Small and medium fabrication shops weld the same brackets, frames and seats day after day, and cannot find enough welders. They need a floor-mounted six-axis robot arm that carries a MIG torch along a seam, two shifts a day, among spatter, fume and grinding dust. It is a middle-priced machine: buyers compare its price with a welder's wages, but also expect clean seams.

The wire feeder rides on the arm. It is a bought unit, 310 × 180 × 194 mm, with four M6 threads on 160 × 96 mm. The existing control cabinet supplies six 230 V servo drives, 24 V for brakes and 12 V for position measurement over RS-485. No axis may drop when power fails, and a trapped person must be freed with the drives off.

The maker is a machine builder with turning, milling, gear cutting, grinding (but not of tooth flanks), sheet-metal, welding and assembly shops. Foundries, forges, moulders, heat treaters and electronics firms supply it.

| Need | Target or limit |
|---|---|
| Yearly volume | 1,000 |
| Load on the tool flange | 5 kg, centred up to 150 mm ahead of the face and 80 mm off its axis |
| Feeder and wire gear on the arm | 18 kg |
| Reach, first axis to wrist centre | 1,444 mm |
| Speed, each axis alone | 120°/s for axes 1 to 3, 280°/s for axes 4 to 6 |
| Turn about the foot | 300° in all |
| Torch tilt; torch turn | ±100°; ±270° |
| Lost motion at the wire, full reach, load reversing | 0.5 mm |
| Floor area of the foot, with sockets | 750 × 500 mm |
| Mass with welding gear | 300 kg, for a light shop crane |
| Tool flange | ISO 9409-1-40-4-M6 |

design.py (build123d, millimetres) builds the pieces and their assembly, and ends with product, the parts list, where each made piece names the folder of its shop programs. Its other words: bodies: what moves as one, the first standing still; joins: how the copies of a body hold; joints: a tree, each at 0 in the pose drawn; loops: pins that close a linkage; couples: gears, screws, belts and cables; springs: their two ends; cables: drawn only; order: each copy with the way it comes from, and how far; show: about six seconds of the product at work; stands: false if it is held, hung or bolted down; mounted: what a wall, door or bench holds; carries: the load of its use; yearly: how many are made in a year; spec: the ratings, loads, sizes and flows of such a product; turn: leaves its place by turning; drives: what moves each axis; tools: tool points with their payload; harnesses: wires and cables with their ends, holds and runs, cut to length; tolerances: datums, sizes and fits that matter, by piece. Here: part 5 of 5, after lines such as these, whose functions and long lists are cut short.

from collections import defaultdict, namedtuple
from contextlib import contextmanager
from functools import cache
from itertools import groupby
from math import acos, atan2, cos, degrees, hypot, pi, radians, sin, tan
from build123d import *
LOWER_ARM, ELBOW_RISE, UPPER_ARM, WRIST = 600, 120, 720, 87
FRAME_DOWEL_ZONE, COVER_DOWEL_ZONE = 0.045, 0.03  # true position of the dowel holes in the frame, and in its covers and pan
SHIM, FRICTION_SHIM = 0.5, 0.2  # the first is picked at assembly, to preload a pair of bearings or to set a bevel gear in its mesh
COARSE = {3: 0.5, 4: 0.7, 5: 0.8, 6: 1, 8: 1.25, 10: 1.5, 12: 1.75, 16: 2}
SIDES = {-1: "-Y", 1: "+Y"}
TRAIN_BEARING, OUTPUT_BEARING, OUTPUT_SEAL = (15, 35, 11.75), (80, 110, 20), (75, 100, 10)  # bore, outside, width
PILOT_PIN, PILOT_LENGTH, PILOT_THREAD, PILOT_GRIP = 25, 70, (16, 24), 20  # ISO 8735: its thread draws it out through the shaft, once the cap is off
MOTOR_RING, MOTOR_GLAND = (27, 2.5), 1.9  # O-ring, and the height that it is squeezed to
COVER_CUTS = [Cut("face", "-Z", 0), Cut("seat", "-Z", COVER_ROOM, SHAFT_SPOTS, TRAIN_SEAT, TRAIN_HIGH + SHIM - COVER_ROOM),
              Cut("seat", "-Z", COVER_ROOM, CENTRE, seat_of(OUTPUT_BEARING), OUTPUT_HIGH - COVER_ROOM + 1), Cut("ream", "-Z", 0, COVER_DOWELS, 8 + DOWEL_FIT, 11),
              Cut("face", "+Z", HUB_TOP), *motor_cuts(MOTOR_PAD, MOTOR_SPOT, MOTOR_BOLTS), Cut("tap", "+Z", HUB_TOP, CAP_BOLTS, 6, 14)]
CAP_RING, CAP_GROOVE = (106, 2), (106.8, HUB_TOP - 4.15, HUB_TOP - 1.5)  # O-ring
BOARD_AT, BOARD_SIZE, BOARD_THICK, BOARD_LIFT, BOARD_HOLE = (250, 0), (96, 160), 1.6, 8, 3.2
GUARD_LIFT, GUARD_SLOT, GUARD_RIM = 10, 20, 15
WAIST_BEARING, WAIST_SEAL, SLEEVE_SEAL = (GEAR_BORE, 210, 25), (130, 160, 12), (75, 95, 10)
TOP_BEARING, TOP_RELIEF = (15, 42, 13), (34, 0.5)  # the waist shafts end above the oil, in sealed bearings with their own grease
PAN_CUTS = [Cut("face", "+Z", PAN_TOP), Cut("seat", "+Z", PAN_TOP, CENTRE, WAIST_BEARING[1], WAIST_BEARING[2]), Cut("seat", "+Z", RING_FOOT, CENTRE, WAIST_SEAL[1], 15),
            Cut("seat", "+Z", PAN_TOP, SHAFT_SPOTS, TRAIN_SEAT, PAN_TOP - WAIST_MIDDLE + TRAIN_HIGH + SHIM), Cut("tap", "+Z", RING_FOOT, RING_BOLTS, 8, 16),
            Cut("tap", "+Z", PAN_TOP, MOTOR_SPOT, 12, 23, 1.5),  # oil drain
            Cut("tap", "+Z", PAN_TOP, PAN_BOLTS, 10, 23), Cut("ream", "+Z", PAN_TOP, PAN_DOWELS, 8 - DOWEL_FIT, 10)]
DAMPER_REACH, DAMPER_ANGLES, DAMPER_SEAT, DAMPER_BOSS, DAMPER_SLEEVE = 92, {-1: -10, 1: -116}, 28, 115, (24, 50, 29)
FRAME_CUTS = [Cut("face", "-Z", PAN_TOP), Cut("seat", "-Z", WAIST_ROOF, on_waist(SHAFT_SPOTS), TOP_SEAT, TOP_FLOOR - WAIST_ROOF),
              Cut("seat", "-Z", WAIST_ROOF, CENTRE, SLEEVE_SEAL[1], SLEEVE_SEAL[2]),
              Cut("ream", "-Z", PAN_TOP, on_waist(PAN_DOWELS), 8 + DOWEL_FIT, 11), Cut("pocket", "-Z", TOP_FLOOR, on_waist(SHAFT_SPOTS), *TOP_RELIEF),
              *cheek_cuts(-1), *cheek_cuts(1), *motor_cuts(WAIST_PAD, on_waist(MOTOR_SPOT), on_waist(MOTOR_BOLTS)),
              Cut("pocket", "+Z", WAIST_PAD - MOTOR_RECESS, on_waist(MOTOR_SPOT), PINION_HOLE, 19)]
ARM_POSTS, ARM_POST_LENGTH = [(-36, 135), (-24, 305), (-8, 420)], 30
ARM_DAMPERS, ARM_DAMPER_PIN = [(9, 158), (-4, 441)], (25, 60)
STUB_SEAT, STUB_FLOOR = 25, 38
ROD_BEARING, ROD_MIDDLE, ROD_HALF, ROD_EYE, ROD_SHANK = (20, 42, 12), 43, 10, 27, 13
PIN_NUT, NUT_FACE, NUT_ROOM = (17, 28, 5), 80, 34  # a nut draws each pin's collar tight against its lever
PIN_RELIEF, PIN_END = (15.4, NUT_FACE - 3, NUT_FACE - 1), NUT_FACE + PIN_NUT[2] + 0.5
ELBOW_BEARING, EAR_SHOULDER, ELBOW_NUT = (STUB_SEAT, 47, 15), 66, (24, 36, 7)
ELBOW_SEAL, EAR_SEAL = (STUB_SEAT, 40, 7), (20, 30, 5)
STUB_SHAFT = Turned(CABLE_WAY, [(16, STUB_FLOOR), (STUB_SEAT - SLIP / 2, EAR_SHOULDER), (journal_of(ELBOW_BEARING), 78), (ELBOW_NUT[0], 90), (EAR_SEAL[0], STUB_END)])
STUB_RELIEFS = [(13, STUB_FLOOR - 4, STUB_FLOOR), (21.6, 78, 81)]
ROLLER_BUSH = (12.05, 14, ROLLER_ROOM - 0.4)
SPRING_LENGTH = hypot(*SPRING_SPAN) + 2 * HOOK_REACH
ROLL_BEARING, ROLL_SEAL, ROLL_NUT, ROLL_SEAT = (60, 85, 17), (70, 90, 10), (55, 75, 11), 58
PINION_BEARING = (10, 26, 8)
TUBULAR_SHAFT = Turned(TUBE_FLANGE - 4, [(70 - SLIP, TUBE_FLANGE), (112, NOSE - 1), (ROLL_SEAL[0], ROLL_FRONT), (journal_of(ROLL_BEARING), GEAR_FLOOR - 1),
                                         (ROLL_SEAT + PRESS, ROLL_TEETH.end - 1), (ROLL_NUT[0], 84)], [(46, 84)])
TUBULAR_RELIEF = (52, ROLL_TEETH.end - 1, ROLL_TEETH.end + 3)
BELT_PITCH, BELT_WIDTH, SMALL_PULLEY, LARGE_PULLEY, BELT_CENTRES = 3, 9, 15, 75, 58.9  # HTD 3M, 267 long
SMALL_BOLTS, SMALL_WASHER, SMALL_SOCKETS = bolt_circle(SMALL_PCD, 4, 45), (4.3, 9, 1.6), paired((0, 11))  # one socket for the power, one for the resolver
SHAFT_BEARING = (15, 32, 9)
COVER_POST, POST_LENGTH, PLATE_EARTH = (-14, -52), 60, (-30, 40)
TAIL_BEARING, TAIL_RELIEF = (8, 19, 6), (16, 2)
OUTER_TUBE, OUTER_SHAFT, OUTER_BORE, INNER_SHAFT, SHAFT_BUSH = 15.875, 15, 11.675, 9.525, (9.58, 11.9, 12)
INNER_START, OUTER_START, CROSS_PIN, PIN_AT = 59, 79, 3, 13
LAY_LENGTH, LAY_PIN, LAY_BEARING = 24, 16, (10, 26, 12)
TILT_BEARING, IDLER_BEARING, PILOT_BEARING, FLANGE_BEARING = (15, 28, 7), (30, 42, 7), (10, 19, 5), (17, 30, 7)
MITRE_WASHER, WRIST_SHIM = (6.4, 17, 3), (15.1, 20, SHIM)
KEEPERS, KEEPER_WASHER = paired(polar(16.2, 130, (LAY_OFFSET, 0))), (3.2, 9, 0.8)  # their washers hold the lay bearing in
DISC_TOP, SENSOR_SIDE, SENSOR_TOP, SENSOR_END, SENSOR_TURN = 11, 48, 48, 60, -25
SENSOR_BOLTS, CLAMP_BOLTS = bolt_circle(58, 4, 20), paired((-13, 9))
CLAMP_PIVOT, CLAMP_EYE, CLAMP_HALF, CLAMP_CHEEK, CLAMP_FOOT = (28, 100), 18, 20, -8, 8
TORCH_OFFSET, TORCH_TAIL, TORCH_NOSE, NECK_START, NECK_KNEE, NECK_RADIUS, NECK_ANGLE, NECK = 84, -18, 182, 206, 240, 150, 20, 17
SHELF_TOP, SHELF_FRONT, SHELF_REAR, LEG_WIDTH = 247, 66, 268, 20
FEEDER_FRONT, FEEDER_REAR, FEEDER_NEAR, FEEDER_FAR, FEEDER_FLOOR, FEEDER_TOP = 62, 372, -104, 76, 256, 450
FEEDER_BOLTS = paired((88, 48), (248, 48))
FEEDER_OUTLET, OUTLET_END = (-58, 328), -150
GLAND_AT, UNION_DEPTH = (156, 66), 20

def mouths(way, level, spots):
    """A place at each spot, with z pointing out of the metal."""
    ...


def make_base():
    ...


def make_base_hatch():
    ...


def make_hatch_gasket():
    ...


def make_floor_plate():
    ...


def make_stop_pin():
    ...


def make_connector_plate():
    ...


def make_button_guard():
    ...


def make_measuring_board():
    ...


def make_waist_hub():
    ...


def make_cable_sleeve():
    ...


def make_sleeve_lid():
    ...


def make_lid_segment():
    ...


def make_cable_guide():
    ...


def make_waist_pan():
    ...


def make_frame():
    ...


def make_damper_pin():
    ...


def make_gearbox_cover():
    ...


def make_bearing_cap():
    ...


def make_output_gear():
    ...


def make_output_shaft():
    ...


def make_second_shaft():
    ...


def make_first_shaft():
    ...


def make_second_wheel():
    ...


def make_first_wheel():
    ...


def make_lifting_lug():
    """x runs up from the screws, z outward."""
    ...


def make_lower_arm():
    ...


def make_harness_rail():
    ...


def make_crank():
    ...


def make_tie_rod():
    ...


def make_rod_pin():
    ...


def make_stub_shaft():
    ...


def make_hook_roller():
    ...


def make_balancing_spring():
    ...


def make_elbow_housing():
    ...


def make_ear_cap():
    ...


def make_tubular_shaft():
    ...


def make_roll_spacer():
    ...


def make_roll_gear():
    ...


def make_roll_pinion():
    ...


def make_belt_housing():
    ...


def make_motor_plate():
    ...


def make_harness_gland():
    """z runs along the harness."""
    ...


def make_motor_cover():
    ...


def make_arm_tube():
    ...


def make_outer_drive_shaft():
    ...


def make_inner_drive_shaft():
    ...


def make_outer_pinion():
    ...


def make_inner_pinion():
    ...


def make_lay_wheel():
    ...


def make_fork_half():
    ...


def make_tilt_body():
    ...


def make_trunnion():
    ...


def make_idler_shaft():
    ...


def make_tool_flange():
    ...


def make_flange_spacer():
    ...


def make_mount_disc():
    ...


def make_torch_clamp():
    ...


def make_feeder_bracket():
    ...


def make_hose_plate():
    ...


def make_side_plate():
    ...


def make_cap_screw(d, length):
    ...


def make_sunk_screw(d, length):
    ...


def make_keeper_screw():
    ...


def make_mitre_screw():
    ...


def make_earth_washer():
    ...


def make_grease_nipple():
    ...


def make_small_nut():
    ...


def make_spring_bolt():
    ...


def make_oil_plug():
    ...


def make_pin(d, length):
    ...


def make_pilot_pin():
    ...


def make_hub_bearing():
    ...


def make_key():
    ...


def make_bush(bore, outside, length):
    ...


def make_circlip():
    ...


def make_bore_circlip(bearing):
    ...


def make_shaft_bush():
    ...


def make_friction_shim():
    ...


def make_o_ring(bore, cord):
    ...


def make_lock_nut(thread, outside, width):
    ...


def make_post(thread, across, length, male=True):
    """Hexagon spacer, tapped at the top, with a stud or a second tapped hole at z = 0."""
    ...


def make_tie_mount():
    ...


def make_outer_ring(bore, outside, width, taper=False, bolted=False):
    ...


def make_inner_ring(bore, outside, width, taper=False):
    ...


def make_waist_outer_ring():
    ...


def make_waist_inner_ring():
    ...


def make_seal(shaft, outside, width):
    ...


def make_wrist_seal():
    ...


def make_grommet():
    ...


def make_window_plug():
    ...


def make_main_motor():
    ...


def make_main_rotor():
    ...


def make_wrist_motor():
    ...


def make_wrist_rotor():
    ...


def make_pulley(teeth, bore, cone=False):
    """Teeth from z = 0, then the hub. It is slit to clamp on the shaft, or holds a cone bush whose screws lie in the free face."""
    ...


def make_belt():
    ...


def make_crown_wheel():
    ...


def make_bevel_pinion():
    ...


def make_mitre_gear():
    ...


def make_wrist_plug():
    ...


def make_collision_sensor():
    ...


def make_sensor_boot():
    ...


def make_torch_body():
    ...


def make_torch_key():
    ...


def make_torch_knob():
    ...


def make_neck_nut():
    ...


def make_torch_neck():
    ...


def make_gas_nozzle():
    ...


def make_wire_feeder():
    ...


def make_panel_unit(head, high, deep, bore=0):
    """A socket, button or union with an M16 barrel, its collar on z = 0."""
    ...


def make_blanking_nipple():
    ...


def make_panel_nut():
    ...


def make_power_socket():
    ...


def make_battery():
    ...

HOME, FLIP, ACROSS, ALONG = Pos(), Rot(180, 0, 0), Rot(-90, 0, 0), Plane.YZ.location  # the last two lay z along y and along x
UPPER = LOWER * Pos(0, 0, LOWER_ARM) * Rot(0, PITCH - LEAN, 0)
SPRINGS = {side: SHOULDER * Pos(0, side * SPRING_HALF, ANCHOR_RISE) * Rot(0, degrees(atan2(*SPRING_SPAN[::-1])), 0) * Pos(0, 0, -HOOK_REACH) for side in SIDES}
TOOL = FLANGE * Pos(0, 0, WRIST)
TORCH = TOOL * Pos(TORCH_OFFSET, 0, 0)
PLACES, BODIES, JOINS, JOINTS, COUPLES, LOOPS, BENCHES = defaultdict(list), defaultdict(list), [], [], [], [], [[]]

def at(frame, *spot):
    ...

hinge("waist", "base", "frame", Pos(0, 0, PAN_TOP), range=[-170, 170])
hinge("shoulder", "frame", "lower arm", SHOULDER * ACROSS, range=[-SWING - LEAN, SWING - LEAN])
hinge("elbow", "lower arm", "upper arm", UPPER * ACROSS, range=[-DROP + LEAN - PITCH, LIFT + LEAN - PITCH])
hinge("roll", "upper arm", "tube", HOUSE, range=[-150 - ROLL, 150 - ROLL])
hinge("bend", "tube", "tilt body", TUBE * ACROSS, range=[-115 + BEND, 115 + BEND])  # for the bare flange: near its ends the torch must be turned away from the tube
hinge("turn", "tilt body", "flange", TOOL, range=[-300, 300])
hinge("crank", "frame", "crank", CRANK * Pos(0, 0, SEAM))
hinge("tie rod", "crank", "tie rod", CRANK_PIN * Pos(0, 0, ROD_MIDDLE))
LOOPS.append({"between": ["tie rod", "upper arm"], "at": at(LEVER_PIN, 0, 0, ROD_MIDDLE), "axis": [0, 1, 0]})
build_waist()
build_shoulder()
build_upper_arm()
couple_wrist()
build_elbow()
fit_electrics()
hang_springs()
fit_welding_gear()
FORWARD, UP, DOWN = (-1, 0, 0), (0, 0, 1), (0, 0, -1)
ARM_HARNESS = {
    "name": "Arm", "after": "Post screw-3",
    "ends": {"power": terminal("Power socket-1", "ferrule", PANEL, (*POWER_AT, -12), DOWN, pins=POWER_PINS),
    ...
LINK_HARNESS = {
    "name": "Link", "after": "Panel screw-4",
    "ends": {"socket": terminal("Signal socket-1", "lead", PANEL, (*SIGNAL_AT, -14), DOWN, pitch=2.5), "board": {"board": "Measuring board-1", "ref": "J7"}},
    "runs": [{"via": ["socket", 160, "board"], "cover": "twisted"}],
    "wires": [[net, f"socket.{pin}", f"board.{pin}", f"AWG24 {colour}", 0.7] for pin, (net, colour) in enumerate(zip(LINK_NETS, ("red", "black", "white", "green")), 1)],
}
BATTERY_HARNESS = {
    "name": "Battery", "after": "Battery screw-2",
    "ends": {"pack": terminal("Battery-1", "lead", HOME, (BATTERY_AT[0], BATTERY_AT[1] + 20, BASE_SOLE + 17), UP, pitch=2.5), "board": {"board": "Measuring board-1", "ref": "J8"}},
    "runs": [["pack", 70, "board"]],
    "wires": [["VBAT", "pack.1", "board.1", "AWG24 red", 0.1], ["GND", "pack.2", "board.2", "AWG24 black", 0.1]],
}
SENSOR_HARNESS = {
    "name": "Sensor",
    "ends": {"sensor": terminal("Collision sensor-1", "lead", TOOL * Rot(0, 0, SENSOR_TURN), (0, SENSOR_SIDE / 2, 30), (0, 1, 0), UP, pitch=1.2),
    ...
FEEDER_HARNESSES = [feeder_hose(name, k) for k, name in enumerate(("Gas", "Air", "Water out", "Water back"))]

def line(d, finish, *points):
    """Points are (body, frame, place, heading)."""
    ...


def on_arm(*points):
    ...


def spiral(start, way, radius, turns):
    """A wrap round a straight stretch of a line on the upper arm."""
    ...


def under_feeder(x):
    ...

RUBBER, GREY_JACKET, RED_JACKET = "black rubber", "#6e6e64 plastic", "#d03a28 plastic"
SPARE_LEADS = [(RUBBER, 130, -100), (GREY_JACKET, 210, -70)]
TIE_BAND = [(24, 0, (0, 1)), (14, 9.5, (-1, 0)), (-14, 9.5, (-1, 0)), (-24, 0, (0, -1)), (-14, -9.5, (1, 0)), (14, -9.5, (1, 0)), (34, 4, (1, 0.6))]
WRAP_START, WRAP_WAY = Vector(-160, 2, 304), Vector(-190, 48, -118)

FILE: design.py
WELDING_LINES = [
    line(34, RUBBER, *on_arm(((OUTLET_END, *FEEDER_OUTLET), FORWARD), ((-255, -56, 308), (-1, 0.2, -0.4)), ((-400, 62, 200), (-1, 0.8, -0.5)), ((-560, 112, 160), (-1, 0, -0.1)),
                             ((-745, 78, 172), (-1, -0.6, 0))), ("flange", TORCH, (0, 0, TORCH_TAIL), (0, 0, 1))),  # torch hose
    line(12, RUBBER, *on_arm(((-36, 8, 322), FORWARD), (WRAP_START, WRAP_WAY), (WRAP_START + WRAP_WAY, WRAP_WAY), ((-560, 104, 130), FORWARD),
                             ((-762, 66, 130), (-1, -0.5, -0.2))), ("flange", TORCH, (-34, 0, 40), (0, 0, 1))),  # pull drive
    line(3, RUBBER, *spiral(WRAP_START, WRAP_WAY, 7.5, 24)),  # its spiral wrap
    line(12, RUBBER, *on_arm(((120, -92, FEEDER_FLOOR), (-0.3, -1, -0.6)), ((30, -160, 146), (-1, -0.2, -0.6)), ((-22, -166, -7), DOWN), ((63, -166, -289), (0.5, 0, -1)),
                             ((380, -160, -490), (1, 0, -0.1)), ((508, -90, -360), UP), ((421, -90, 152), (-0.2, 0, 1)), ((FEEDER_REAR, -80, 290), FORWARD))),  # spare loop of the control cable
    *[line(d, finish, *on_arm(*under_feeder(176 + 17 * k), ((180 + 20 * k, -125, 135), (0, -0.3, -1)), ((166 + 18 * k, -132, 30), DOWN), ((206 + 15 * k, -128, -269), (0.25, 0, -1))),
           ("base", HOME, (462 + 13 * k, -125, 440), (0.2, 0, -1)), ("base", HOME, (462 + 15 * k, -150, 150), (0, -0.2, -1)), ("base", HOME, (300 + 17 * k, -290, d / 2), (-1, -1, 0)))
      for k, (d, finish) in enumerate(((16, GREY_JACKET), (12, RED_JACKET), (16, RUBBER)))],  # wire conduit, feeder supply and welding current
    *[line(14, finish, *on_arm(*under_feeder(122 + 16 * k), ((150 + 90 * k, -148, 128), (0.5, -0.3, -1)), ((200 + 60 * k, -152, 30), (-0.5, 0, -1)), ((x + 9, -152, z + 45), (-0.2, 0, -1))))
      for k, (finish, x, z) in enumerate(SPARE_LEADS)],
    *[line(24, finish, *on_arm(((x + 9, -152, z + 45), (-0.2, 0, -1)), ((x, -152, z), (-0.2, 0, -1)))) for finish, x, z in SPARE_LEADS],  # their plugs
    *[line(3, RUBBER, *[(body, place, (x, y, 0), (*heading, 0)) for x, y, heading in TIE_BAND])  # ties round the three hanging lines
      for body, place in (("upper arm", UPPER * Pos(221, -128, -269) * Rot(0, -14, 0)), ("base", Pos(475, -125, 440) * Rot(0, -11, 0)), ("base", Pos(477, -150, 150) * Rot(-11, 0, 0)))],
]


def copies(name, piece):
    return [place * piece for place in PLACES[name]]


if __name__ == "__main__":
    assembly = Compound(children=[
        *copies("Base", make_base()),  # Base
        *copies("Waist pan", make_waist_pan()),  # Waist pan
        *copies("Frame", make_frame()),  # Frame
        *copies("Gearbox cover", make_gearbox_cover()),  # Gearbox cover
        *copies("Crank", make_crank()),  # Crank
        *copies("Lower arm", make_lower_arm()),  # Lower arm
        *copies("Tie rod", make_tie_rod()),  # Tie rod
        *copies("Elbow housing", make_elbow_housing()),  # Elbow housing
        *copies("Belt housing", make_belt_housing()),  # Belt housing
        *copies("Motor cover", make_motor_cover()),  # Motor cover
        *copies("Arm tube", make_arm_tube()),  # Arm tube
        *copies("Fork half", make_fork_half()),  # Fork half
        *copies("Tilt body", make_tilt_body()),  # Tilt body
        *copies("Output gear", make_output_gear()),  # Output gear
        *copies("Second shaft", make_second_shaft()),  # Second shaft
        *copies("First shaft", make_first_shaft()),  # First shaft
        *copies("Second wheel", make_second_wheel()),  # Second wheel
        *copies("First wheel", make_first_wheel()),  # First wheel
        *copies("Roll gear", make_roll_gear()),  # Roll gear
        *copies("Roll pinion", make_roll_pinion()),  # Roll pinion
        *copies("Outer pinion", make_outer_pinion()),  # Outer pinion
        *copies("Inner pinion", make_inner_pinion()),  # Inner pinion
        *copies("Lay wheel", make_lay_wheel()),  # Lay wheel
        *copies("Output shaft", make_output_shaft()),  # Output shaft
        *copies("Waist hub", make_waist_hub()),  # Waist hub
        *copies("Rod pin", make_rod_pin()),  # Rod pin
        *copies("Trunnion", make_trunnion()),  # Trunnion
        *copies("Idler shaft", make_idler_shaft()),  # Idler shaft
        *copies("Tool flange", make_tool_flange()),  # Tool flange
        *copies("Inner drive shaft", make_inner_drive_shaft()),  # Inner drive shaft
        *copies("Hook roller", make_hook_roller()),  # Hook roller
        *copies("Damper pin", make_damper_pin()),  # Damper pin
        *copies("Tubular shaft", make_tubular_shaft()),  # Tubular shaft
        *copies("Stub shaft", make_stub_shaft()),  # Stub shaft
        *copies("Stop pin", make_stop_pin()),  # Stop pin
        *copies("Cable sleeve", make_cable_sleeve()),  # Cable sleeve
        *copies("Outer drive shaft", make_outer_drive_shaft()),  # Outer drive shaft
        *copies("Flange spacer", make_flange_spacer()),  # Flange spacer
        *copies("Roll spacer", make_roll_spacer()),  # Roll spacer
        *copies("Bearing cap", make_bearing_cap()),  # Bearing cap
        *copies("Ear cap", make_ear_cap()),  # Ear cap
        *copies("Motor plate", make_motor_plate()),  # Motor plate
        *copies("Mount disc", make_mount_disc()),  # Mount disc
        *copies("Torch clamp", make_torch_clamp()),  # Torch clamp
        *copies("Connector plate", make_connector_plate()),  # Connector plate
        *copies("Base hatch", make_base_hatch()),  # Base hatch
        *copies("Hatch gasket", make_hatch_gasket()),  # Hatch gasket
        *copies("Floor plate", make_floor_plate()),  # Floor plate
        *copies("Sleeve lid", make_sleeve_lid()),  # Sleeve lid
        *copies("Lid segment", make_lid_segment()),  # Lid segment
        *copies("Button guard", make_button_guard()),  # Button guard
        *copies("Harness rail", make_harness_rail()),  # Harness rail
        *copies("Harness gland", make_harness_gland()),  # Harness gland
        *copies("Cable guide", make_cable_guide()),  # Cable guide
        *copies("Lifting lug", make_lifting_lug()),  # Lifting lug
        *copies("Feeder bracket", make_feeder_bracket()),  # Feeder bracket
        *copies("Hose plate", make_hose_plate()),  # Hose plate
        *copies("Side plate", make_side_plate()),  # Side plate
        *copies("Near spring", make_balancing_spring()),  # Near spring
        *copies("Far spring", make_balancing_spring()),  # Far spring
        *copies("Measuring board", make_measuring_board()),  # Measuring board
        *copies("Main motor", make_main_motor()),  # Main motor
        *copies("Main rotor", make_main_rotor()),  # Main rotor
        *copies("Wrist motor", make_wrist_motor()),  # Wrist motor
        *copies("Wrist rotor", make_wrist_rotor()),  # Wrist rotor
        *copies("Waist bearing outer ring", make_waist_outer_ring()),  # Waist bearing outer ring
        *copies("Waist bearing inner ring", make_waist_inner_ring()),  # Waist bearing inner ring
        *copies("Train bearing outer ring", make_outer_ring(*TRAIN_BEARING, True)),  # Train bearing outer ring
        *copies("Train bearing inner ring", make_inner_ring(*TRAIN_BEARING, True)),  # Train bearing inner ring
        *copies("Top bearing outer ring", make_outer_ring(*TOP_BEARING)),  # Top bearing outer ring
        *copies("Top bearing inner ring", make_inner_ring(*TOP_BEARING)),  # Top bearing inner ring
        *copies("Hub bearing", make_hub_bearing()),  # Hub bearing
        *copies("Output bearing outer ring", make_outer_ring(*OUTPUT_BEARING, True)),  # Output bearing outer ring
        *copies("Output bearing inner ring", make_inner_ring(*OUTPUT_BEARING, True)),  # Output bearing inner ring
        *copies("Elbow bearing outer ring", make_outer_ring(*ELBOW_BEARING, True)),  # Elbow bearing outer ring
        *copies("Elbow bearing inner ring", make_inner_ring(*ELBOW_BEARING, True)),  # Elbow bearing inner ring
        *copies("Roll bearing outer ring", make_outer_ring(*ROLL_BEARING, True)),  # Roll bearing outer ring
        *copies("Roll bearing inner ring", make_inner_ring(*ROLL_BEARING, True)),  # Roll bearing inner ring
        *copies("Rod bearing outer ring", make_outer_ring(*ROD_BEARING)),  # Rod bearing outer ring
        *copies("Rod bearing inner ring", make_inner_ring(*ROD_BEARING)),  # Rod bearing inner ring
        *copies("Pinion bearing outer ring", make_outer_ring(*PINION_BEARING)),  # Pinion bearing outer ring
        *copies("Pinion bearing inner ring", make_inner_ring(*PINION_BEARING)),  # Pinion bearing inner ring
        *copies("Shaft bearing outer ring", make_outer_ring(*SHAFT_BEARING)),  # Shaft bearing outer ring
        *copies("Shaft bearing inner ring", make_inner_ring(*SHAFT_BEARING)),  # Shaft bearing inner ring
        *copies("Lay bearing outer ring", make_outer_ring(*LAY_BEARING)),  # Lay bearing outer ring
        *copies("Lay bearing inner ring", make_inner_ring(*LAY_BEARING)),  # Lay bearing inner ring
        *copies("Tail bearing outer ring", make_outer_ring(*TAIL_BEARING)),  # Tail bearing outer ring
        *copies("Tail bearing inner ring", make_inner_ring(*TAIL_BEARING)),  # Tail bearing inner ring
        *copies("Tilt bearing outer ring", make_outer_ring(*TILT_BEARING)),  # Tilt bearing outer ring
        *copies("Tilt bearing inner ring", make_inner_ring(*TILT_BEARING)),  # Tilt bearing inner ring
        *copies("Idler bearing outer ring", make_outer_ring(*IDLER_BEARING)),  # Idler bearing outer ring
        *copies("Idler bearing inner ring", make_inner_ring(*IDLER_BEARING)),  # Idler bearing inner ring
        *copies("Pilot bearing outer ring", make_outer_ring(*PILOT_BEARING)),  # Pilot bearing outer ring
        *copies("Pilot bearing inner ring", make_inner_ring(*PILOT_BEARING)),  # Pilot bearing inner ring
        *copies("Flange bearing outer ring", make_outer_ring(*FLANGE_BEARING)),  # Flange bearing outer ring
        *copies("Flange bearing inner ring", make_inner_ring(*FLANGE_BEARING)),  # Flange bearing inner ring
        *copies("Waist seal", make_seal(*WAIST_SEAL)),  # Waist seal
        *copies("Sleeve seal", make_seal(*SLEEVE_SEAL)),  # Sleeve seal
        *copies("Output seal", make_seal(*OUTPUT_SEAL)),  # Output seal
        *copies("Roll seal", make_seal(*ROLL_SEAL)),  # Roll seal
        *copies("Elbow seal", make_seal(*ELBOW_SEAL)),  # Elbow seal
        *copies("Ear seal", make_seal(*EAR_SEAL)),  # Ear seal
        *copies("Wrist seal", make_wrist_seal()),  # Wrist seal
        *copies("Crown wheel", make_crown_wheel()),  # Crown wheel
        *copies("Bevel pinion", make_bevel_pinion()),  # Bevel pinion
        *copies("Mitre gear", make_mitre_gear()),  # Mitre gear
        *copies("Motor pulley", make_pulley(SMALL_PULLEY, 8)),  # Motor pulley
        *copies("Roll pulley", make_pulley(LARGE_PULLEY, PINION_BEARING[0], True)),  # Roll pulley
        *copies("Bend pulley", make_pulley(LARGE_PULLEY, OUTER_SHAFT, True)),  # Bend pulley
        *copies("Turn pulley", make_pulley(LARGE_PULLEY, INNER_SHAFT)),  # Turn pulley
        *copies("Belt", make_belt()),  # Belt
        *copies("Shaft bush", make_shaft_bush()),  # Shaft bush
        *copies("Roller bush", make_bush(*ROLLER_BUSH)),  # Roller bush
        *copies("Key", make_key()),  # Key
        *copies("Circlip", make_circlip()),  # Circlip
        *copies("Rod circlip", make_bore_circlip(ROD_BEARING)),  # Rod circlip
        *copies("Shaft circlip", make_bore_circlip(SHAFT_BEARING)),  # Shaft circlip
        *copies("Flange circlip", make_bore_circlip(FLANGE_BEARING)),  # Flange circlip
        *copies("Roll nut", make_lock_nut(*ROLL_NUT)),  # Roll nut
        *copies("Elbow nut", make_lock_nut(*ELBOW_NUT)),  # Elbow nut
        *copies("Rod pin nut", make_lock_nut(*PIN_NUT)),  # Rod pin nut
        *copies("Spring bolt", make_spring_bolt()),  # Spring bolt
        *copies("Oil plug", make_oil_plug()),  # Oil plug
        *copies("Wrist plug", make_wrist_plug()),  # Wrist plug
        *copies("Window plug", make_window_plug()),  # Window plug
        *copies("Grease nipple", make_grease_nipple()),  # Grease nipple
        *copies("Grommet", make_grommet()),  # Grommet
        *copies("Arm damper pin", make_pin(*ARM_DAMPER_PIN)),  # Arm damper pin
        *copies("Housing dowel", make_pin(8, 18)),  # Housing dowel
        *copies("Pilot pin", make_pilot_pin()),  # Pilot pin
        *copies("Small dowel", make_pin(5, 14)),  # Small dowel
        *copies("Flange dowel", make_pin(6, 18)),  # Flange dowel
        *copies("Cross pin", make_pin(CROSS_PIN, 18)),  # Cross pin
        *copies("Hub screw", make_cap_screw(8, 80)),  # Hub screw
        *copies("Ring screw", make_cap_screw(8, 30)),  # Ring screw
        *copies("Pan screw", make_cap_screw(10, 80)),  # Pan screw
        *copies("Motor screw", make_cap_screw(8, 25)),  # Motor screw
        *copies("Gear screw", make_cap_screw(8, 20)),  # Gear screw
        *copies("Cover screw", make_cap_screw(8, 30)),  # Cover screw
        *copies("Arm screw", make_cap_screw(10, 130)),  # Arm screw
        *copies("Cap screw", make_cap_screw(6, 16)),  # Cap screw
        *copies("Lug screw", make_cap_screw(8, 20)),  # Lug screw
        *copies("Case screw", make_cap_screw(6, 20)),  # Case screw
        *copies("Fork screw", make_cap_screw(5, 40)),  # Fork screw
        *copies("Wrist screw", make_cap_screw(6, 25)),  # Wrist screw
        *copies("Wrist motor screw", make_cap_screw(4, 14)),  # Wrist motor screw
        *copies("Motor plate screw", make_cap_screw(5, 20)),  # Motor plate screw
        *copies("Floor plate screw", make_cap_screw(4, 10)),  # Floor plate screw
        *copies("Lid screw", make_cap_screw(4, 10)),  # Lid screw
        *copies("Guard screw", make_cap_screw(4, 10)),  # Guard screw
        *copies("Guard post", make_post(4, 7, GUARD_LIFT)),  # Guard post
        *copies("Rim screw", make_cap_screw(4, 8)),  # Rim screw
        *copies("Mitre screw", make_mitre_screw()),  # Mitre screw
        *copies("Motor cover screw", make_cap_screw(6, 35)),  # Motor cover screw
        *copies("Board screw", make_cap_screw(3, 6)),  # Board screw
        *copies("Battery screw", make_cap_screw(3, 6)),  # Battery screw
        *copies("Socket screw", make_cap_screw(4, 14)),  # Socket screw
        *copies("Earth screw", make_cap_screw(4, 10)),  # Earth screw
        *copies("Panel screw", make_cap_screw(6, 12)),  # Panel screw
        *copies("Plate screw", make_cap_screw(6, 14)),  # Plate screw
        *copies("Feeder screw", make_cap_screw(6, 16)),  # Feeder screw
        *copies("Bracket screw", make_cap_screw(6, 16)),  # Bracket screw
        *copies("Disc screw", make_cap_screw(6, 12)),  # Disc screw
        *copies("Sensor screw", make_cap_screw(4, 12)),  # Sensor screw
        *copies("Clamp foot screw", make_cap_screw(6, 16)),  # Clamp foot screw
        *copies("Clamp screw", make_cap_screw(8, 30)),  # Clamp screw
        *copies("Crown screw", make_sunk_screw(5, 16)),  # Crown screw
        *copies("Idler screw", make_sunk_screw(5, 10)),  # Idler screw
        *copies("Tube screw", make_sunk_screw(6, 20)),  # Tube screw
        *copies("Keeper screw", make_keeper_screw()),  # Keeper screw
        *copies("Board post", make_post(3, 5.5, BOARD_LIFT)),  # Board post
        *copies("Harness post", make_post(6, 10, POST_LENGTH)),  # Harness post
        *copies("Arm post", make_post(6, 10, ARM_POST_LENGTH, False)),  # Arm post
        *copies("Tie mount", make_tie_mount()),  # Tie mount
        *copies("Post screw", make_cap_screw(6, 16)),  # Post screw
        *copies("Damper sleeve", make_bush(*DAMPER_SLEEVE)),  # Damper sleeve
        *copies("Train shim", make_bush(25, TRAIN_BEARING[1] - 0.1, SHIM)),  # Train shim
        *copies("Output shim", make_bush(100, OUTPUT_BEARING[1] - 0.2, SHIM)),  # Output shim
        *copies("Friction shim", make_friction_shim()),  # Friction shim
        *copies("Wrist shim", make_bush(*WRIST_SHIM)),  # Wrist shim
        *copies("Idler shim", make_bush(39, IDLER_BEARING[1] - 0.1, SHIM)),  # Idler shim
        *copies("Mitre washer", make_bush(*MITRE_WASHER)),  # Mitre washer
        *copies("Motor washer", make_bush(*SMALL_WASHER)),  # Motor washer
        *copies("Earth washer", make_earth_washer()),  # Earth washer
        *copies("Motor O-ring", make_o_ring(*MOTOR_RING)),  # Motor O-ring
        *copies("Cap O-ring", make_o_ring(*CAP_RING)),  # Cap O-ring
        *copies("Small nut", make_small_nut()),  # Small nut
        *copies("Keeper washer", make_bush(*KEEPER_WASHER)),  # Keeper washer
        *copies("Blanking nipple", make_blanking_nipple()),  # Blanking nipple
        *copies("Hatch screw", make_cap_screw(5, 12)),  # Hatch screw
        *copies("Battery", make_battery()),  # Battery
        *copies("Power socket", make_power_socket()),  # Power socket
        *copies("Signal socket", make_panel_unit(20, 16, 14)),  # Signal socket
        *copies("Brake release button", make_panel_unit(19, 6, 24)),  # Brake release button
        *copies("Gas union", make_panel_unit(22, 18, UNION_DEPTH, 4)),  # Gas union
        *copies("Panel nut", make_panel_nut()),  # Panel nut
        *copies("Wire feeder", make_wire_feeder()),  # Wire feeder
        *copies("Collision sensor", make_collision_sensor()),  # Collision sensor
        *copies("Sensor boot", make_sensor_boot()),  # Sensor boot
        *copies("Torch body", make_torch_body()),  # Torch body
        *copies("Torch key", make_torch_key()),  # Torch key
        *copies("Torch knob", make_torch_knob()),  # Torch knob
        *copies("Neck nut", make_neck_nut()),  # Neck nut
        *copies("Torch neck", make_torch_neck()),  # Torch neck
        *copies("Gas nozzle", make_gas_nozzle()),  # Gas nozzle
    ])

# ================================================================ product
IRON, DUCTILE, CAST_ALLOY, ALLOY, NBR = "cast iron", "ductile iron", "aluminium A356", "aluminium 6061-T6", "rubber NBR"
STEEL, GEAR_STEEL, TOUGH_STEEL, MILD = "steel C45", "case-hardening steel 16MnCr5", "alloy steel 42CrMo4", "mild steel S235"
ORANGE, OCHRE, RUST_RED = "#e2721c paint", "#d9a02b paint", "#8a3a18 paint"
MAIN_SERVO = "AC servo motor 1 kW 230 V, 3.2 Nm, 9.5 Nm peak, 3000 rpm, with 24 V brake, resolver, shaft seal and pinion"
WRIST_SERVO = "AC servo motor 200 W 230 V, 0.64 Nm, 1.9 Nm peak, 3000 rpm, with 24 V brake, resolver and 8 mm shaft"
TORCH_MOUNT, PULL_TORCH = "spring-loaded collision sensor for a torch, with a 24 V break contact", "MIG robot torch 350 A with pull drive"


def made(folder, material, finish, **more):
    return {"folder": folder, "material": material, "finish": finish, **more}


def bought(name, grams, material="steel", finish="steel", **more):
    return {"bought": name, "grams": grams, "material": material, "finish": finish, **more}


def thread(d, pitch, place, start, end, male=True):
    return {"male": male, "d": d, "pitch": pitch, "from": at(place, 0, 0, start), "to": at(place, 0, 0, end)}


def dowel_holes(cuts, zone):
    return {"features": [{"at": at(mouth, 0, 0, -cut.depth / 2), "position": zone} for cut in cuts if cut.kind == "ream" for mouth in mouths(*cut[1:4])]}


def post_threads(d, length, male=True):
    return [thread(d, COARSE[d], HOME, 0, -1.5 * d if male else 2 * d, male), thread(d, COARSE[d], HOME, length, length - 2 * d, False)]


product = {
    "name": "Six-axis arc welding robot",
    "yearly": 1000,
    "pieces": {
        "Base": made("base", IRON, ORANGE),
        "Waist pan": made("waist_pan", IRON, ORANGE),
        "Frame": made("frame", IRON, ORANGE),
        "Gearbox cover": made("gearbox_cover", IRON, ORANGE),
        "Crank": made("crank", DUCTILE, ORANGE),
        "Lower arm": made("lower_arm", CAST_ALLOY, ORANGE, threads=[thread(16, 2, mouth, 0, -25, False) for side, way in SIDES.items() for mouth in mouths(way, side * STUB_FLOOR, [(0, LOWER_ARM)])]),
        "Tie rod": made("tie_rod", CAST_ALLOY, ORANGE),
        "Elbow housing": made("elbow_housing", CAST_ALLOY, ORANGE),
        "Belt housing": made("belt_housing", CAST_ALLOY, ORANGE),
        "Motor cover": made("motor_cover", CAST_ALLOY, ORANGE),
        "Arm tube": made("arm_tube", CAST_ALLOY, ORANGE),
        "Fork half": made("fork_half", CAST_ALLOY, ORANGE),
        "Tilt body": made("tilt_body", CAST_ALLOY, ORANGE),
        "Output gear": made("output_gear", GEAR_STEEL, "steel"),
        "Second shaft": made("second_shaft", GEAR_STEEL, "steel"),
        "First shaft": made("first_shaft", GEAR_STEEL, "steel"),
        "Second wheel": made("second_wheel", GEAR_STEEL, "steel"),
        "First wheel": made("first_wheel", GEAR_STEEL, "steel"),
        "Roll gear": made("roll_gear", GEAR_STEEL, "steel"),
        "Roll pinion": made("roll_pinion", GEAR_STEEL, "steel"),
        "Outer pinion": made("outer_pinion", GEAR_STEEL, "steel"),
        "Inner pinion": made("inner_pinion", GEAR_STEEL, "steel"),
        "Lay wheel": made("lay_wheel", GEAR_STEEL, "steel"),
        "Output shaft": made("output_shaft", STEEL, "steel"),
        "Waist hub": made("waist_hub", STEEL, "steel"),
        "Rod pin": made("rod_pin", STEEL, "steel", threads=[thread(PIN_NUT[0], 1, HOME, PIN_RELIEF[2], PIN_END)]),
        "Trunnion": made("trunnion", STEEL, "steel"),
        "Idler shaft": made("idler_shaft", STEEL, "steel"),
        "Tool flange": made("tool_flange", STEEL, "steel"),
        "Inner drive shaft": made("inner_drive_shaft", STEEL, "steel"),
        "Hook roller": made("hook_roller", STEEL, "steel"),
        "Damper pin": made("damper_pin", TOUGH_STEEL, "steel"),
        "Tubular shaft": made("tubular_shaft", STEEL, ORANGE, threads=[thread(ROLL_NUT[0], 2, HOME, TUBULAR_RELIEF[2], TUBULAR_SHAFT.outside[-1][1])]),
        "Stub shaft": made("stub_shaft", STEEL, "steel", threads=[thread(16, 2, HOME, STUB_SHAFT.start, STUB_RELIEFS[0][1]), thread(ELBOW_NUT[0], 1.5, HOME, STUB_RELIEFS[1][2], 90)]),
        "Stop pin": made("stop_pin", STEEL, ORANGE),
        "Cable sleeve": made("cable_sleeve", MILD, "steel"),
        "Outer drive shaft": made("outer_drive_shaft", MILD, "steel"),
        "Flange spacer": made("flange_spacer", MILD, "steel"),
        "Roll spacer": made("roll_spacer", MILD, "steel"),
        "Bearing cap": made("bearing_cap", ALLOY, ORANGE),
        "Ear cap": made("ear_cap", ALLOY, ORANGE),
        "Motor plate": made("motor_plate", ALLOY, ORANGE),
        "Mount disc": made("mount_disc", ALLOY, "aluminium"),
        "Torch clamp": made("torch_clamp", ALLOY, "aluminium"),
        "Connector plate": made("connector_plate", MILD, ORANGE),
        "Base hatch": made("base_hatch", MILD, ORANGE),
        "Hatch gasket": made("hatch_gasket", NBR, "black rubber"),
        "Floor plate": made("floor_plate", MILD, "zinc steel"),
        "Sleeve lid": made("sleeve_lid", MILD, ORANGE),
        "Lid segment": made("lid_segment", MILD, ORANGE),
        "Button guard": made("button_guard", MILD, ORANGE),
        "Harness rail": made("harness_rail", MILD, "zinc steel"),
        "Harness gland": made("harness_gland", NBR, "black rubber"),
        "Cable guide": made("cable_guide", MILD, "zinc steel"),
        "Lifting lug": made("lifting_lug", MILD, ORANGE),
        "Feeder bracket": made("feeder_bracket", MILD, ORANGE),
        "Hose plate": made("hose_plate", MILD, ORANGE),
        "Side plate": made("side_plate", MILD, ORANGE),
        "Near spring": made("balancing_spring", "spring steel", OCHRE),
        "Far spring": made("balancing_spring", "spring steel", RUST_RED),
        "Measuring board": made("measuring_board", "FR4", "green plastic"),
        "Main motor": bought(MAIN_SERVO, 4300, finish=ORANGE),
        "Main rotor": bought(MAIN_SERVO, 1500),
        "Wrist motor": bought(WRIST_SERVO, 1050, finish="black paint"),
        "Wrist rotor": bought(WRIST_SERVO, 250),
        "Waist bearing outer ring": bought("crossed roller bearing 90x210x25", 3040),
        "Waist bearing inner ring": bought("crossed roller bearing 90x210x25", 1860),
        "Train bearing outer ring": bought("taper roller bearing 30202, 15x35x11.75", 22),
        "Train bearing inner ring": bought("taper roller bearing 30202, 15x35x11.75", 32),
        "Top bearing outer ring": bought("angular contact ball bearing 7302-B-2RS, greased for life, 15x42x13", 50),
        "Top bearing inner ring": bought("angular contact ball bearing 7302-B-2RS, greased for life, 15x42x13", 32),
        "Hub bearing": bought("needle roller bearing RNA 4904-2RS, without inner ring, 25x37x17", 56),
        "Output bearing outer ring": bought("taper roller bearing 32916, 80x110x20", 220),
        "Output bearing inner ring": bought("taper roller bearing 32916, 80x110x20", 330),
        "Elbow bearing outer ring": bought("taper roller bearing 32005, 25x47x15", 45),
        "Elbow bearing inner ring": bought("taper roller bearing 32005, 25x47x15", 70),
        "Roll bearing outer ring": bought("taper roller bearing 32912, 60x85x17", 115),
        "Roll bearing inner ring": bought("taper roller bearing 32912, 60x85x17", 170),
        "Rod bearing outer ring": bought("ball bearing 6004-2RS C3, 20x42x12", 40),
        "Rod bearing inner ring": bought("ball bearing 6004-2RS C3, 20x42x12", 29),
        "Pinion bearing outer ring": bought("ball bearing 6000-2RS C3, 10x26x8", 11),
        "Pinion bearing inner ring": bought("ball bearing 6000-2RS C3, 10x26x8", 8),
        "Shaft bearing outer ring": bought("ball bearing 6002-2RS C3, 15x32x9", 18),
        "Shaft bearing inner ring": bought("ball bearing 6002-2RS C3, 15x32x9", 12),
        "Lay bearing outer ring": bought("double-row angular contact bearing 3000-2RS, 10x26x12", 15),
        "Lay bearing inner ring": bought("double-row angular contact bearing 3000-2RS, 10x26x12", 10),
        "Tail bearing outer ring": bought("ball bearing 698 C3, open, 8x19x6", 4),
        "Tail bearing inner ring": bought("ball bearing 698 C3, open, 8x19x6", 3),
        "Tilt bearing outer ring": bought("ball bearing 6902-2RS C3, 15x28x7", 9),
        "Tilt bearing inner ring": bought("ball bearing 6902-2RS C3, 15x28x7", 7),
        "Idler bearing outer ring": bought("ball bearing 6806-2RS C3, 30x42x7", 14),
        "Idler bearing inner ring": bought("ball bearing 6806-2RS C3, 30x42x7", 12),
        "Pilot bearing outer ring": bought("ball bearing 6800-2RS C3, 10x19x5", 3),
        "Pilot bearing inner ring": bought("ball bearing 6800-2RS C3, 10x19x5", 2),
        "Flange bearing outer ring": bought("ball bearing 6903-2RS C3, 17x30x7", 10),
        "Flange bearing inner ring": bought("ball bearing 6903-2RS C3, 17x30x7", 8),
        "Waist seal": bought("radial shaft seal 130x160x12 NBR", 120, NBR, "black rubber"),
        "Sleeve seal": bought("radial shaft seal 75x95x10 NBR", 42, NBR, "black rubber"),
        "Output seal": bought("radial shaft seal 75x100x10 NBR", 52, NBR, "black rubber"),
        "Roll seal": bought("radial shaft seal 70x90x10 NBR", 40, NBR, "black rubber"),
        "Elbow seal": bought("radial shaft seal 25x40x7 NBR", 10, NBR, "black rubber"),
        "Ear seal": bought("radial shaft seal 20x30x5 NBR", 4, NBR, "black rubber"),
        "Wrist seal": bought("NBR U-ring face seal 86 x 92 x 2.7", 3, "rubber", "black rubber"),
        "Crown wheel": bought("bevel gear module 1, 80 teeth, hardened and lapped", 190),
        "Bevel pinion": bought("bevel pinion shaft module 1, 16 teeth, hardened and lapped", 54),
        "Mitre gear": bought("mitre gear module 2, 18 teeth, bore 15 with two flats, hardened and lapped", 42),
        "Motor pulley": bought("timing pulley HTD 3M, 15 teeth, bore 8, clamp hub", 6, "aluminium", "aluminium"),
        "Roll pulley": bought("timing pulley HTD 3M, 75 teeth, flanged, bore 10, cone clamp bush", 125, "aluminium", "aluminium"),
        "Bend pulley": bought("timing pulley HTD 3M, 75 teeth, flanged, bore 15, cone clamp bush", 125, "aluminium", "aluminium"),
        "Turn pulley": bought("timing pulley HTD 3M, 75 teeth, flanged, bore 9.525, clamp hub", 115, "aluminium", "aluminium"),
        "Belt": bought("high-power timing belt HTD 267-3M-9 CXP", 7, "rubber", "black rubber"),
        "Shaft bush": bought("flanged bronze bush 3/8 x 15/32 x 12", 4, "bronze", "bronze"),
        "Roller bush": bought("PTFE-lined plain bush 12x14", 5, "bronze", "bronze"),
        "Key": bought("parallel key DIN 6885 A 5x5x12", 2),
        "Circlip": bought("shaft circlip DIN 471 20 x 1.2, groove 19 x 1.3", 1.3, "spring steel", "blackened steel"),
        "Rod circlip": bought("bore circlip DIN 472 42 x 1.75, groove 44.5 x 1.85", 5.4, "spring steel", "blackened steel"),
        "Shaft circlip": bought("bore circlip DIN 472 32 x 1.2, groove 33.7 x 1.3", 2.2, "spring steel", "blackened steel"),
        "Flange circlip": bought("bore circlip DIN 472 30 x 1.2, groove 31.4 x 1.3", 2, "spring steel", "blackened steel"),
        "Roll nut": bought("self-locking slotted nut M55x2", 160, threads=[thread(ROLL_NUT[0], 2, HOME, 0, ROLL_NUT[2], False)]),
        "Elbow nut": bought("self-locking slotted nut M24x1.5", 28, threads=[thread(ELBOW_NUT[0], 1.5, HOME, 0, ELBOW_NUT[2], False)]),
        "Rod pin nut": bought("self-locking slotted nut M17x1", 13, threads=[thread(PIN_NUT[0], 1, HOME, 0, PIN_NUT[2], False)]),
        "Spring bolt": bought("shoulder screw ISO 7379 12 x 16, M10", 40, finish=ORANGE, threads=[thread(10, 1.5, HOME, 0, -16)]),
        "Oil plug": bought("screw plug DIN 908 M12x1.5 with sealing coat", 14, finish=ORANGE, threads=[thread(12, 1.5, HOME, 0, -12)]),
        "Wrist plug": bought("sealing plug 24", 4, "PA6", "black plastic"),
        "Window plug": bought("blind rubber grommet for a 16 mm hole", 1, "rubber", ORANGE),
        "Grease nipple": bought("straight cone-head lubricating nipple M6 x 1", 3.1, finish=ORANGE, threads=[thread(6, 1, HOME, 0, -5.5)]),
        "Grommet": bought("slit rubber grommet for a 30 mm hole, 30 x 21, 3 mm panel", 5, "rubber", "black rubber"),
        "Arm damper pin": bought("dowel pin ISO 8734 25 x 60", 230),
        "Housing dowel": bought("dowel pin ISO 8734 8 x 18", 7),
        "Pilot pin": bought("pull dowel ISO 8735 25 x 70, hardened to 60 HRC and ground, without a vent flat", 230, threads=[thread(PILOT_THREAD[0], 2, HOME, PILOT_LENGTH, PILOT_LENGTH - PILOT_THREAD[1], False)]),
        "Small dowel": bought("dowel pin ISO 8734 5 x 14", 2),
        "Flange dowel": bought("dowel pin ISO 8734 6 x 18", 4),
        "Cross pin": bought("spring pin ISO 8752 3 x 18", 1, "spring steel", "blackened steel"),
        "Hub screw": {"bought": "ISO4762 M8x80"},
        "Ring screw": {"bought": "ISO4762 M8x30"},
        "Pan screw": {"bought": "ISO4762 M10x80", "finish": ORANGE},
        "Motor screw": {"bought": "ISO4762 M8x25", "finish": ORANGE},
        "Gear screw": {"bought": "ISO4762 M8x20"},
        "Cover screw": {"bought": "ISO4762 M8x30", "finish": ORANGE},
        "Arm screw": {"bought": "ISO4762 M10x130"},
        "Cap screw": {"bought": "ISO4762 M6x16", "finish": ORANGE},
        "Lug screw": {"bought": "ISO4762 M8x20", "finish": ORANGE},
        "Case screw": {"bought": "ISO4762 M6x20"},
        "Fork screw": {"bought": "ISO4762 M5x40", "finish": ORANGE},
        "Wrist screw": {"bought": "ISO4762 M6x25"},
        "Wrist motor screw": {"bought": "ISO4762 M4x14"},
        "Motor plate screw": {"bought": "ISO4762 M5x20"},
        "Floor plate screw": {"bought": "ISO4762 M4x10"},
        "Lid screw": {"bought": "ISO4762 M4x10"},
        "Guard screw": {"bought": "ISO4762 M4x10"},
        "Guard post": bought("hex standoff M4 x 10, male-female", 4, finish="zinc steel", threads=post_threads(4, GUARD_LIFT)),
        "Rim screw": {"bought": "ISO4762 M4x8", "finish": ORANGE},
        "Mitre screw": bought("low-head socket screw DIN 7984 M6x16, class 10.9", 5, finish="blackened steel", threads=[thread(6, 1, HOME, 0, -16)]),
        "Motor cover screw": {"bought": "ISO4762 M6x35", "finish": ORANGE},
        "Board screw": {"bought": "ISO4762 M3x6"},
        "Battery screw": {"bought": "ISO4762 M3x6"},
        "Socket screw": {"bought": "ISO4762 M4x14"},
        "Earth screw": {"bought": "ISO4762 M4x10"},
        "Panel screw": {"bought": "ISO4762 M6x12"},
        "Plate screw": {"bought": "ISO4762 M6x14", "finish": ORANGE},
        "Feeder screw": {"bought": "ISO4762 M6x16"},
        "Bracket screw": {"bought": "ISO4762 M6x16", "finish": ORANGE},
        "Disc screw": {"bought": "ISO4762 M6x12"},
        "Sensor screw": {"bought": "ISO4762 M4x12"},
        "Clamp foot screw": {"bought": "ISO4762 M6x16"},
        "Clamp screw": {"bought": "ISO4762 M8x30"},
        "Crown screw": {"bought": "ISO10642 M5x16"},
        "Idler screw": {"bought": "ISO10642 M5x10"},
        "Tube screw": {"bought": "ISO10642 M6x20"},
        "Keeper screw": {"bought": "ISO7380 M3x8"},
        "Board post": bought("hex standoff M3 x 8, male-female", 2, "brass", "brass", threads=post_threads(3, BOARD_LIFT)),
        "Harness post": bought("hex standoff M6 x 60, male-female", 40, finish="zinc steel", threads=post_threads(6, POST_LENGTH)),
        "Arm post": bought("hex standoff M6 x 30, female", 16, finish="zinc steel", threads=post_threads(6, ARM_POST_LENGTH, False)),
        "Tie mount": bought("cable tie mount with M6 stud", 2, "PA6", "black plastic", threads=[thread(6, 1, HOME, 0, -9)]),
        "Post screw": {"bought": "ISO4762 M6x16", "finish": ORANGE},
        "Damper sleeve": bought("polyurethane buffer tube 24 x 50, 29 long, 95 Shore A", 53, "TPE", "black rubber"),
        "Train shim": bought("shim ring DIN 988 25 x 35 x 0.5", 2),
        "Output shim": bought("laminated shim ring 100 x 110 x 0.5", 6),
        "Friction shim": bought("diamond-coated friction shim 70 x 0.2", 4),
        "Wrist shim": bought("laminated shim ring 15 x 20 x 0.5", 0.5),

        "Idler shim": bought("laminated shim ring 39 x 42 x 0.5", 0.7),
        "Mitre washer": bought("hardened washer DIN 6340 6.4 x 17 x 3", 4.6, finish="blackened steel"),
        "Motor washer": bought("hardened washer 4.3 x 9 x 1.6", 0.6),
        "Earth washer": bought("toothed lock washer DIN 6797 A 4.3", 0.1, "spring steel", "zinc steel"),
        "Motor O-ring": {"bought": "ORING 27x2.5", "material": NBR},
        "Cap O-ring": {"bought": "ORING 106x2", "material": NBR},
        "Small nut": {"bought": "ISO10511 M4"},
        "Keeper washer": bought("large washer DIN 9021 3.2 x 9 x 0.8", 0.3, finish="zinc steel"),
        "Blanking nipple": bought("blanking nipple M5 for 6x4 hose", 3, "brass", "brass", threads=[thread(5, 0.8, HOME, 0, -5)]),
        "Hatch screw": {"bought": "ISO4762 M5x12", "finish": ORANGE},
        "Battery": bought("lithium battery pack 7.2 V 2.4 Ah in a plastic case, with PTC fuse and leads", 42, "PVC", "blue plastic"),
        "Power socket": bought("heavy-duty connector size 10 B, 42 crimp pins, first-make earth with earth and screen bar, 250 V 10 A, bulkhead housing", 160, "aluminium", "grey paint"),
        "Signal socket": bought("M12 panel socket, 8 pins, 30 V 2 A", 20, "brass", "nickel", threads=[thread(16, 1.5, HOME, 0, -10)]),
        "Brake release button": bought("push button 16 mm, momentary changeover, 24 V 5 A, tabs 2.8", 15, "brass", "black plastic", threads=[thread(16, 1.5, HOME, 0, -24)]),
        "Gas union": bought("bulkhead hose union M16x1.5", 45, "brass", "brass", threads=[thread(16, 1.5, HOME, 0, -20)]),
        "Panel nut": bought("lock nut M16x1.5", 3, "brass", "nickel", threads=[thread(16, 1.5, HOME, 0, -2.8, False)]),
        "Wire feeder": bought("four-roll wire feeder with torch connector", 7300, "PA6", "#26262a plastic",
                              threads=[thread(6, 1, mouth, 0, -14, False) for mouth in mouths("-Z", SHELF_TOP, FEEDER_BOLTS)]),
        "Collision sensor": bought(TORCH_MOUNT, 300, "aluminium", "aluminium"),
        "Sensor boot": bought(TORCH_MOUNT, 60, "aluminium", "black paint", threads=[thread(6, 1, mouth, 0, -10, False) for mouth in mouths("+Z", SENSOR_END, CLAMP_BOLTS)]),
        "Torch body": bought(PULL_TORCH, 1250, "PA6-GF30", "#202022 plastic", threads=[thread(8, 1.25, mouth, 0, -22, False) for mouth in mouths("-Y", CLAMP_CHEEK, [CLAMP_PIVOT])]),
        "Torch key": bought(PULL_TORCH, 2, "PA6", "grey plastic"),
        "Torch knob": bought(PULL_TORCH, 2, "aluminium", "aluminium"),
        "Neck nut": bought(PULL_TORCH, 80, "brass", "brass"),
        "Torch neck": bought(PULL_TORCH, 120, finish="chrome"),
        "Gas nozzle": bought(PULL_TORCH, 150, "brass", "brass"),
    },
    "bodies": dict(BODIES),
    "joins": JOINS,
    "joints": JOINTS,
    "loops": LOOPS,
    "couples": COUPLES,
    "springs": [{"copy": f"{which} spring-1", "from": ["frame", at(SPRINGS[side])], "to": ["lower arm", at(SPRINGS[side], 0, 0, SPRING_LENGTH)]}
                for side, which in ((-1, "Near"), (1, "Far"))],
    "drives": [  # rated: 3.2 N m x 139.4 x 0.9, and 0.64 N m x 50 or 37.5 x 0.85; the mitre gears limit axis 6, and the controller sets each peak
        {"joint": "waist", "by": ["Main motor-1", "Main rotor-1"], "rated": 400, "peak": 500, "speed": 120, "brake": True},
        {"joint": "shoulder", "by": ["Main motor-2", "Main rotor-2"], "rated": 400, "peak": 800, "speed": 120, "brake": True},
        {"joint": "elbow", "by": ["Main motor-3", "Main rotor-3"], "rated": 400, "peak": 400, "speed": 120, "brake": True, "with": "shoulder"},
        {"joint": "roll", "by": ["Wrist motor-1", "Wrist rotor-1"], "rated": 28, "peak": 40, "speed": 280, "brake": True},
        {"joint": "bend", "by": ["Wrist motor-2", "Wrist rotor-2"], "rated": 20, "peak": 30, "speed": 280, "brake": True, "with": "roll"},
        {"joint": "turn", "by": ["Wrist motor-3", "Wrist rotor-3"], "rated": 10, "peak": 15, "speed": 280, "brake": True, "with": "bend"},  # and with roll
    ],
    "tools": [{"on": "Tool flange-1", "at": at(TOOL), "payload_kg": 5}],
    "carries": [{"on": ["Tool flange-1"], "newtons": 49}, {"on": ["Feeder bracket-1"], "newtons": 177}],
    "harnesses": [ARM_HARNESS, LINK_HARNESS, BATTERY_HARNESS, SENSOR_HARNESS, *FEEDER_HARNESSES],
    "cables": WELDING_LINES,
    "order": BENCHES[0],
    "show": [
        {"move": {"waist": -35, "shoulder": -48, "elbow": 22, "roll": 30, "bend": 14, "turn": -45}, "seconds": 1.5},
        {"move": {"waist": 0, "shoulder": -32, "elbow": 2, "roll": 10, "bend": 12, "turn": 0}, "seconds": 1.2, "steady": True},
        {"move": {"waist": 35, "shoulder": -48, "elbow": 22, "roll": -10, "bend": 14, "turn": 45}, "seconds": 1.2, "steady": True},
        {"move": {"waist": 50, "shoulder": -20, "elbow": 70, "roll": 70, "bend": 70, "turn": 120}, "seconds": 1.1},
        {"move": {"waist": 0, "shoulder": 0, "elbow": 0, "roll": 0, "bend": 0, "turn": 0}, "seconds": 1.3},
    ],
    "tolerances": {"Frame": dowel_holes(FRAME_CUTS, FRAME_DOWEL_ZONE), "Gearbox cover": dowel_holes(COVER_CUTS, COVER_DOWEL_ZONE), "Waist pan": dowel_holes(PAN_CUTS, COVER_DOWEL_ZONE)},
    "stands": False,
    "mounted": ["Base-1"],
    "spec": {"grams": 236000, "mates": [["Tool flange-1", "PCD 40"]]},
}
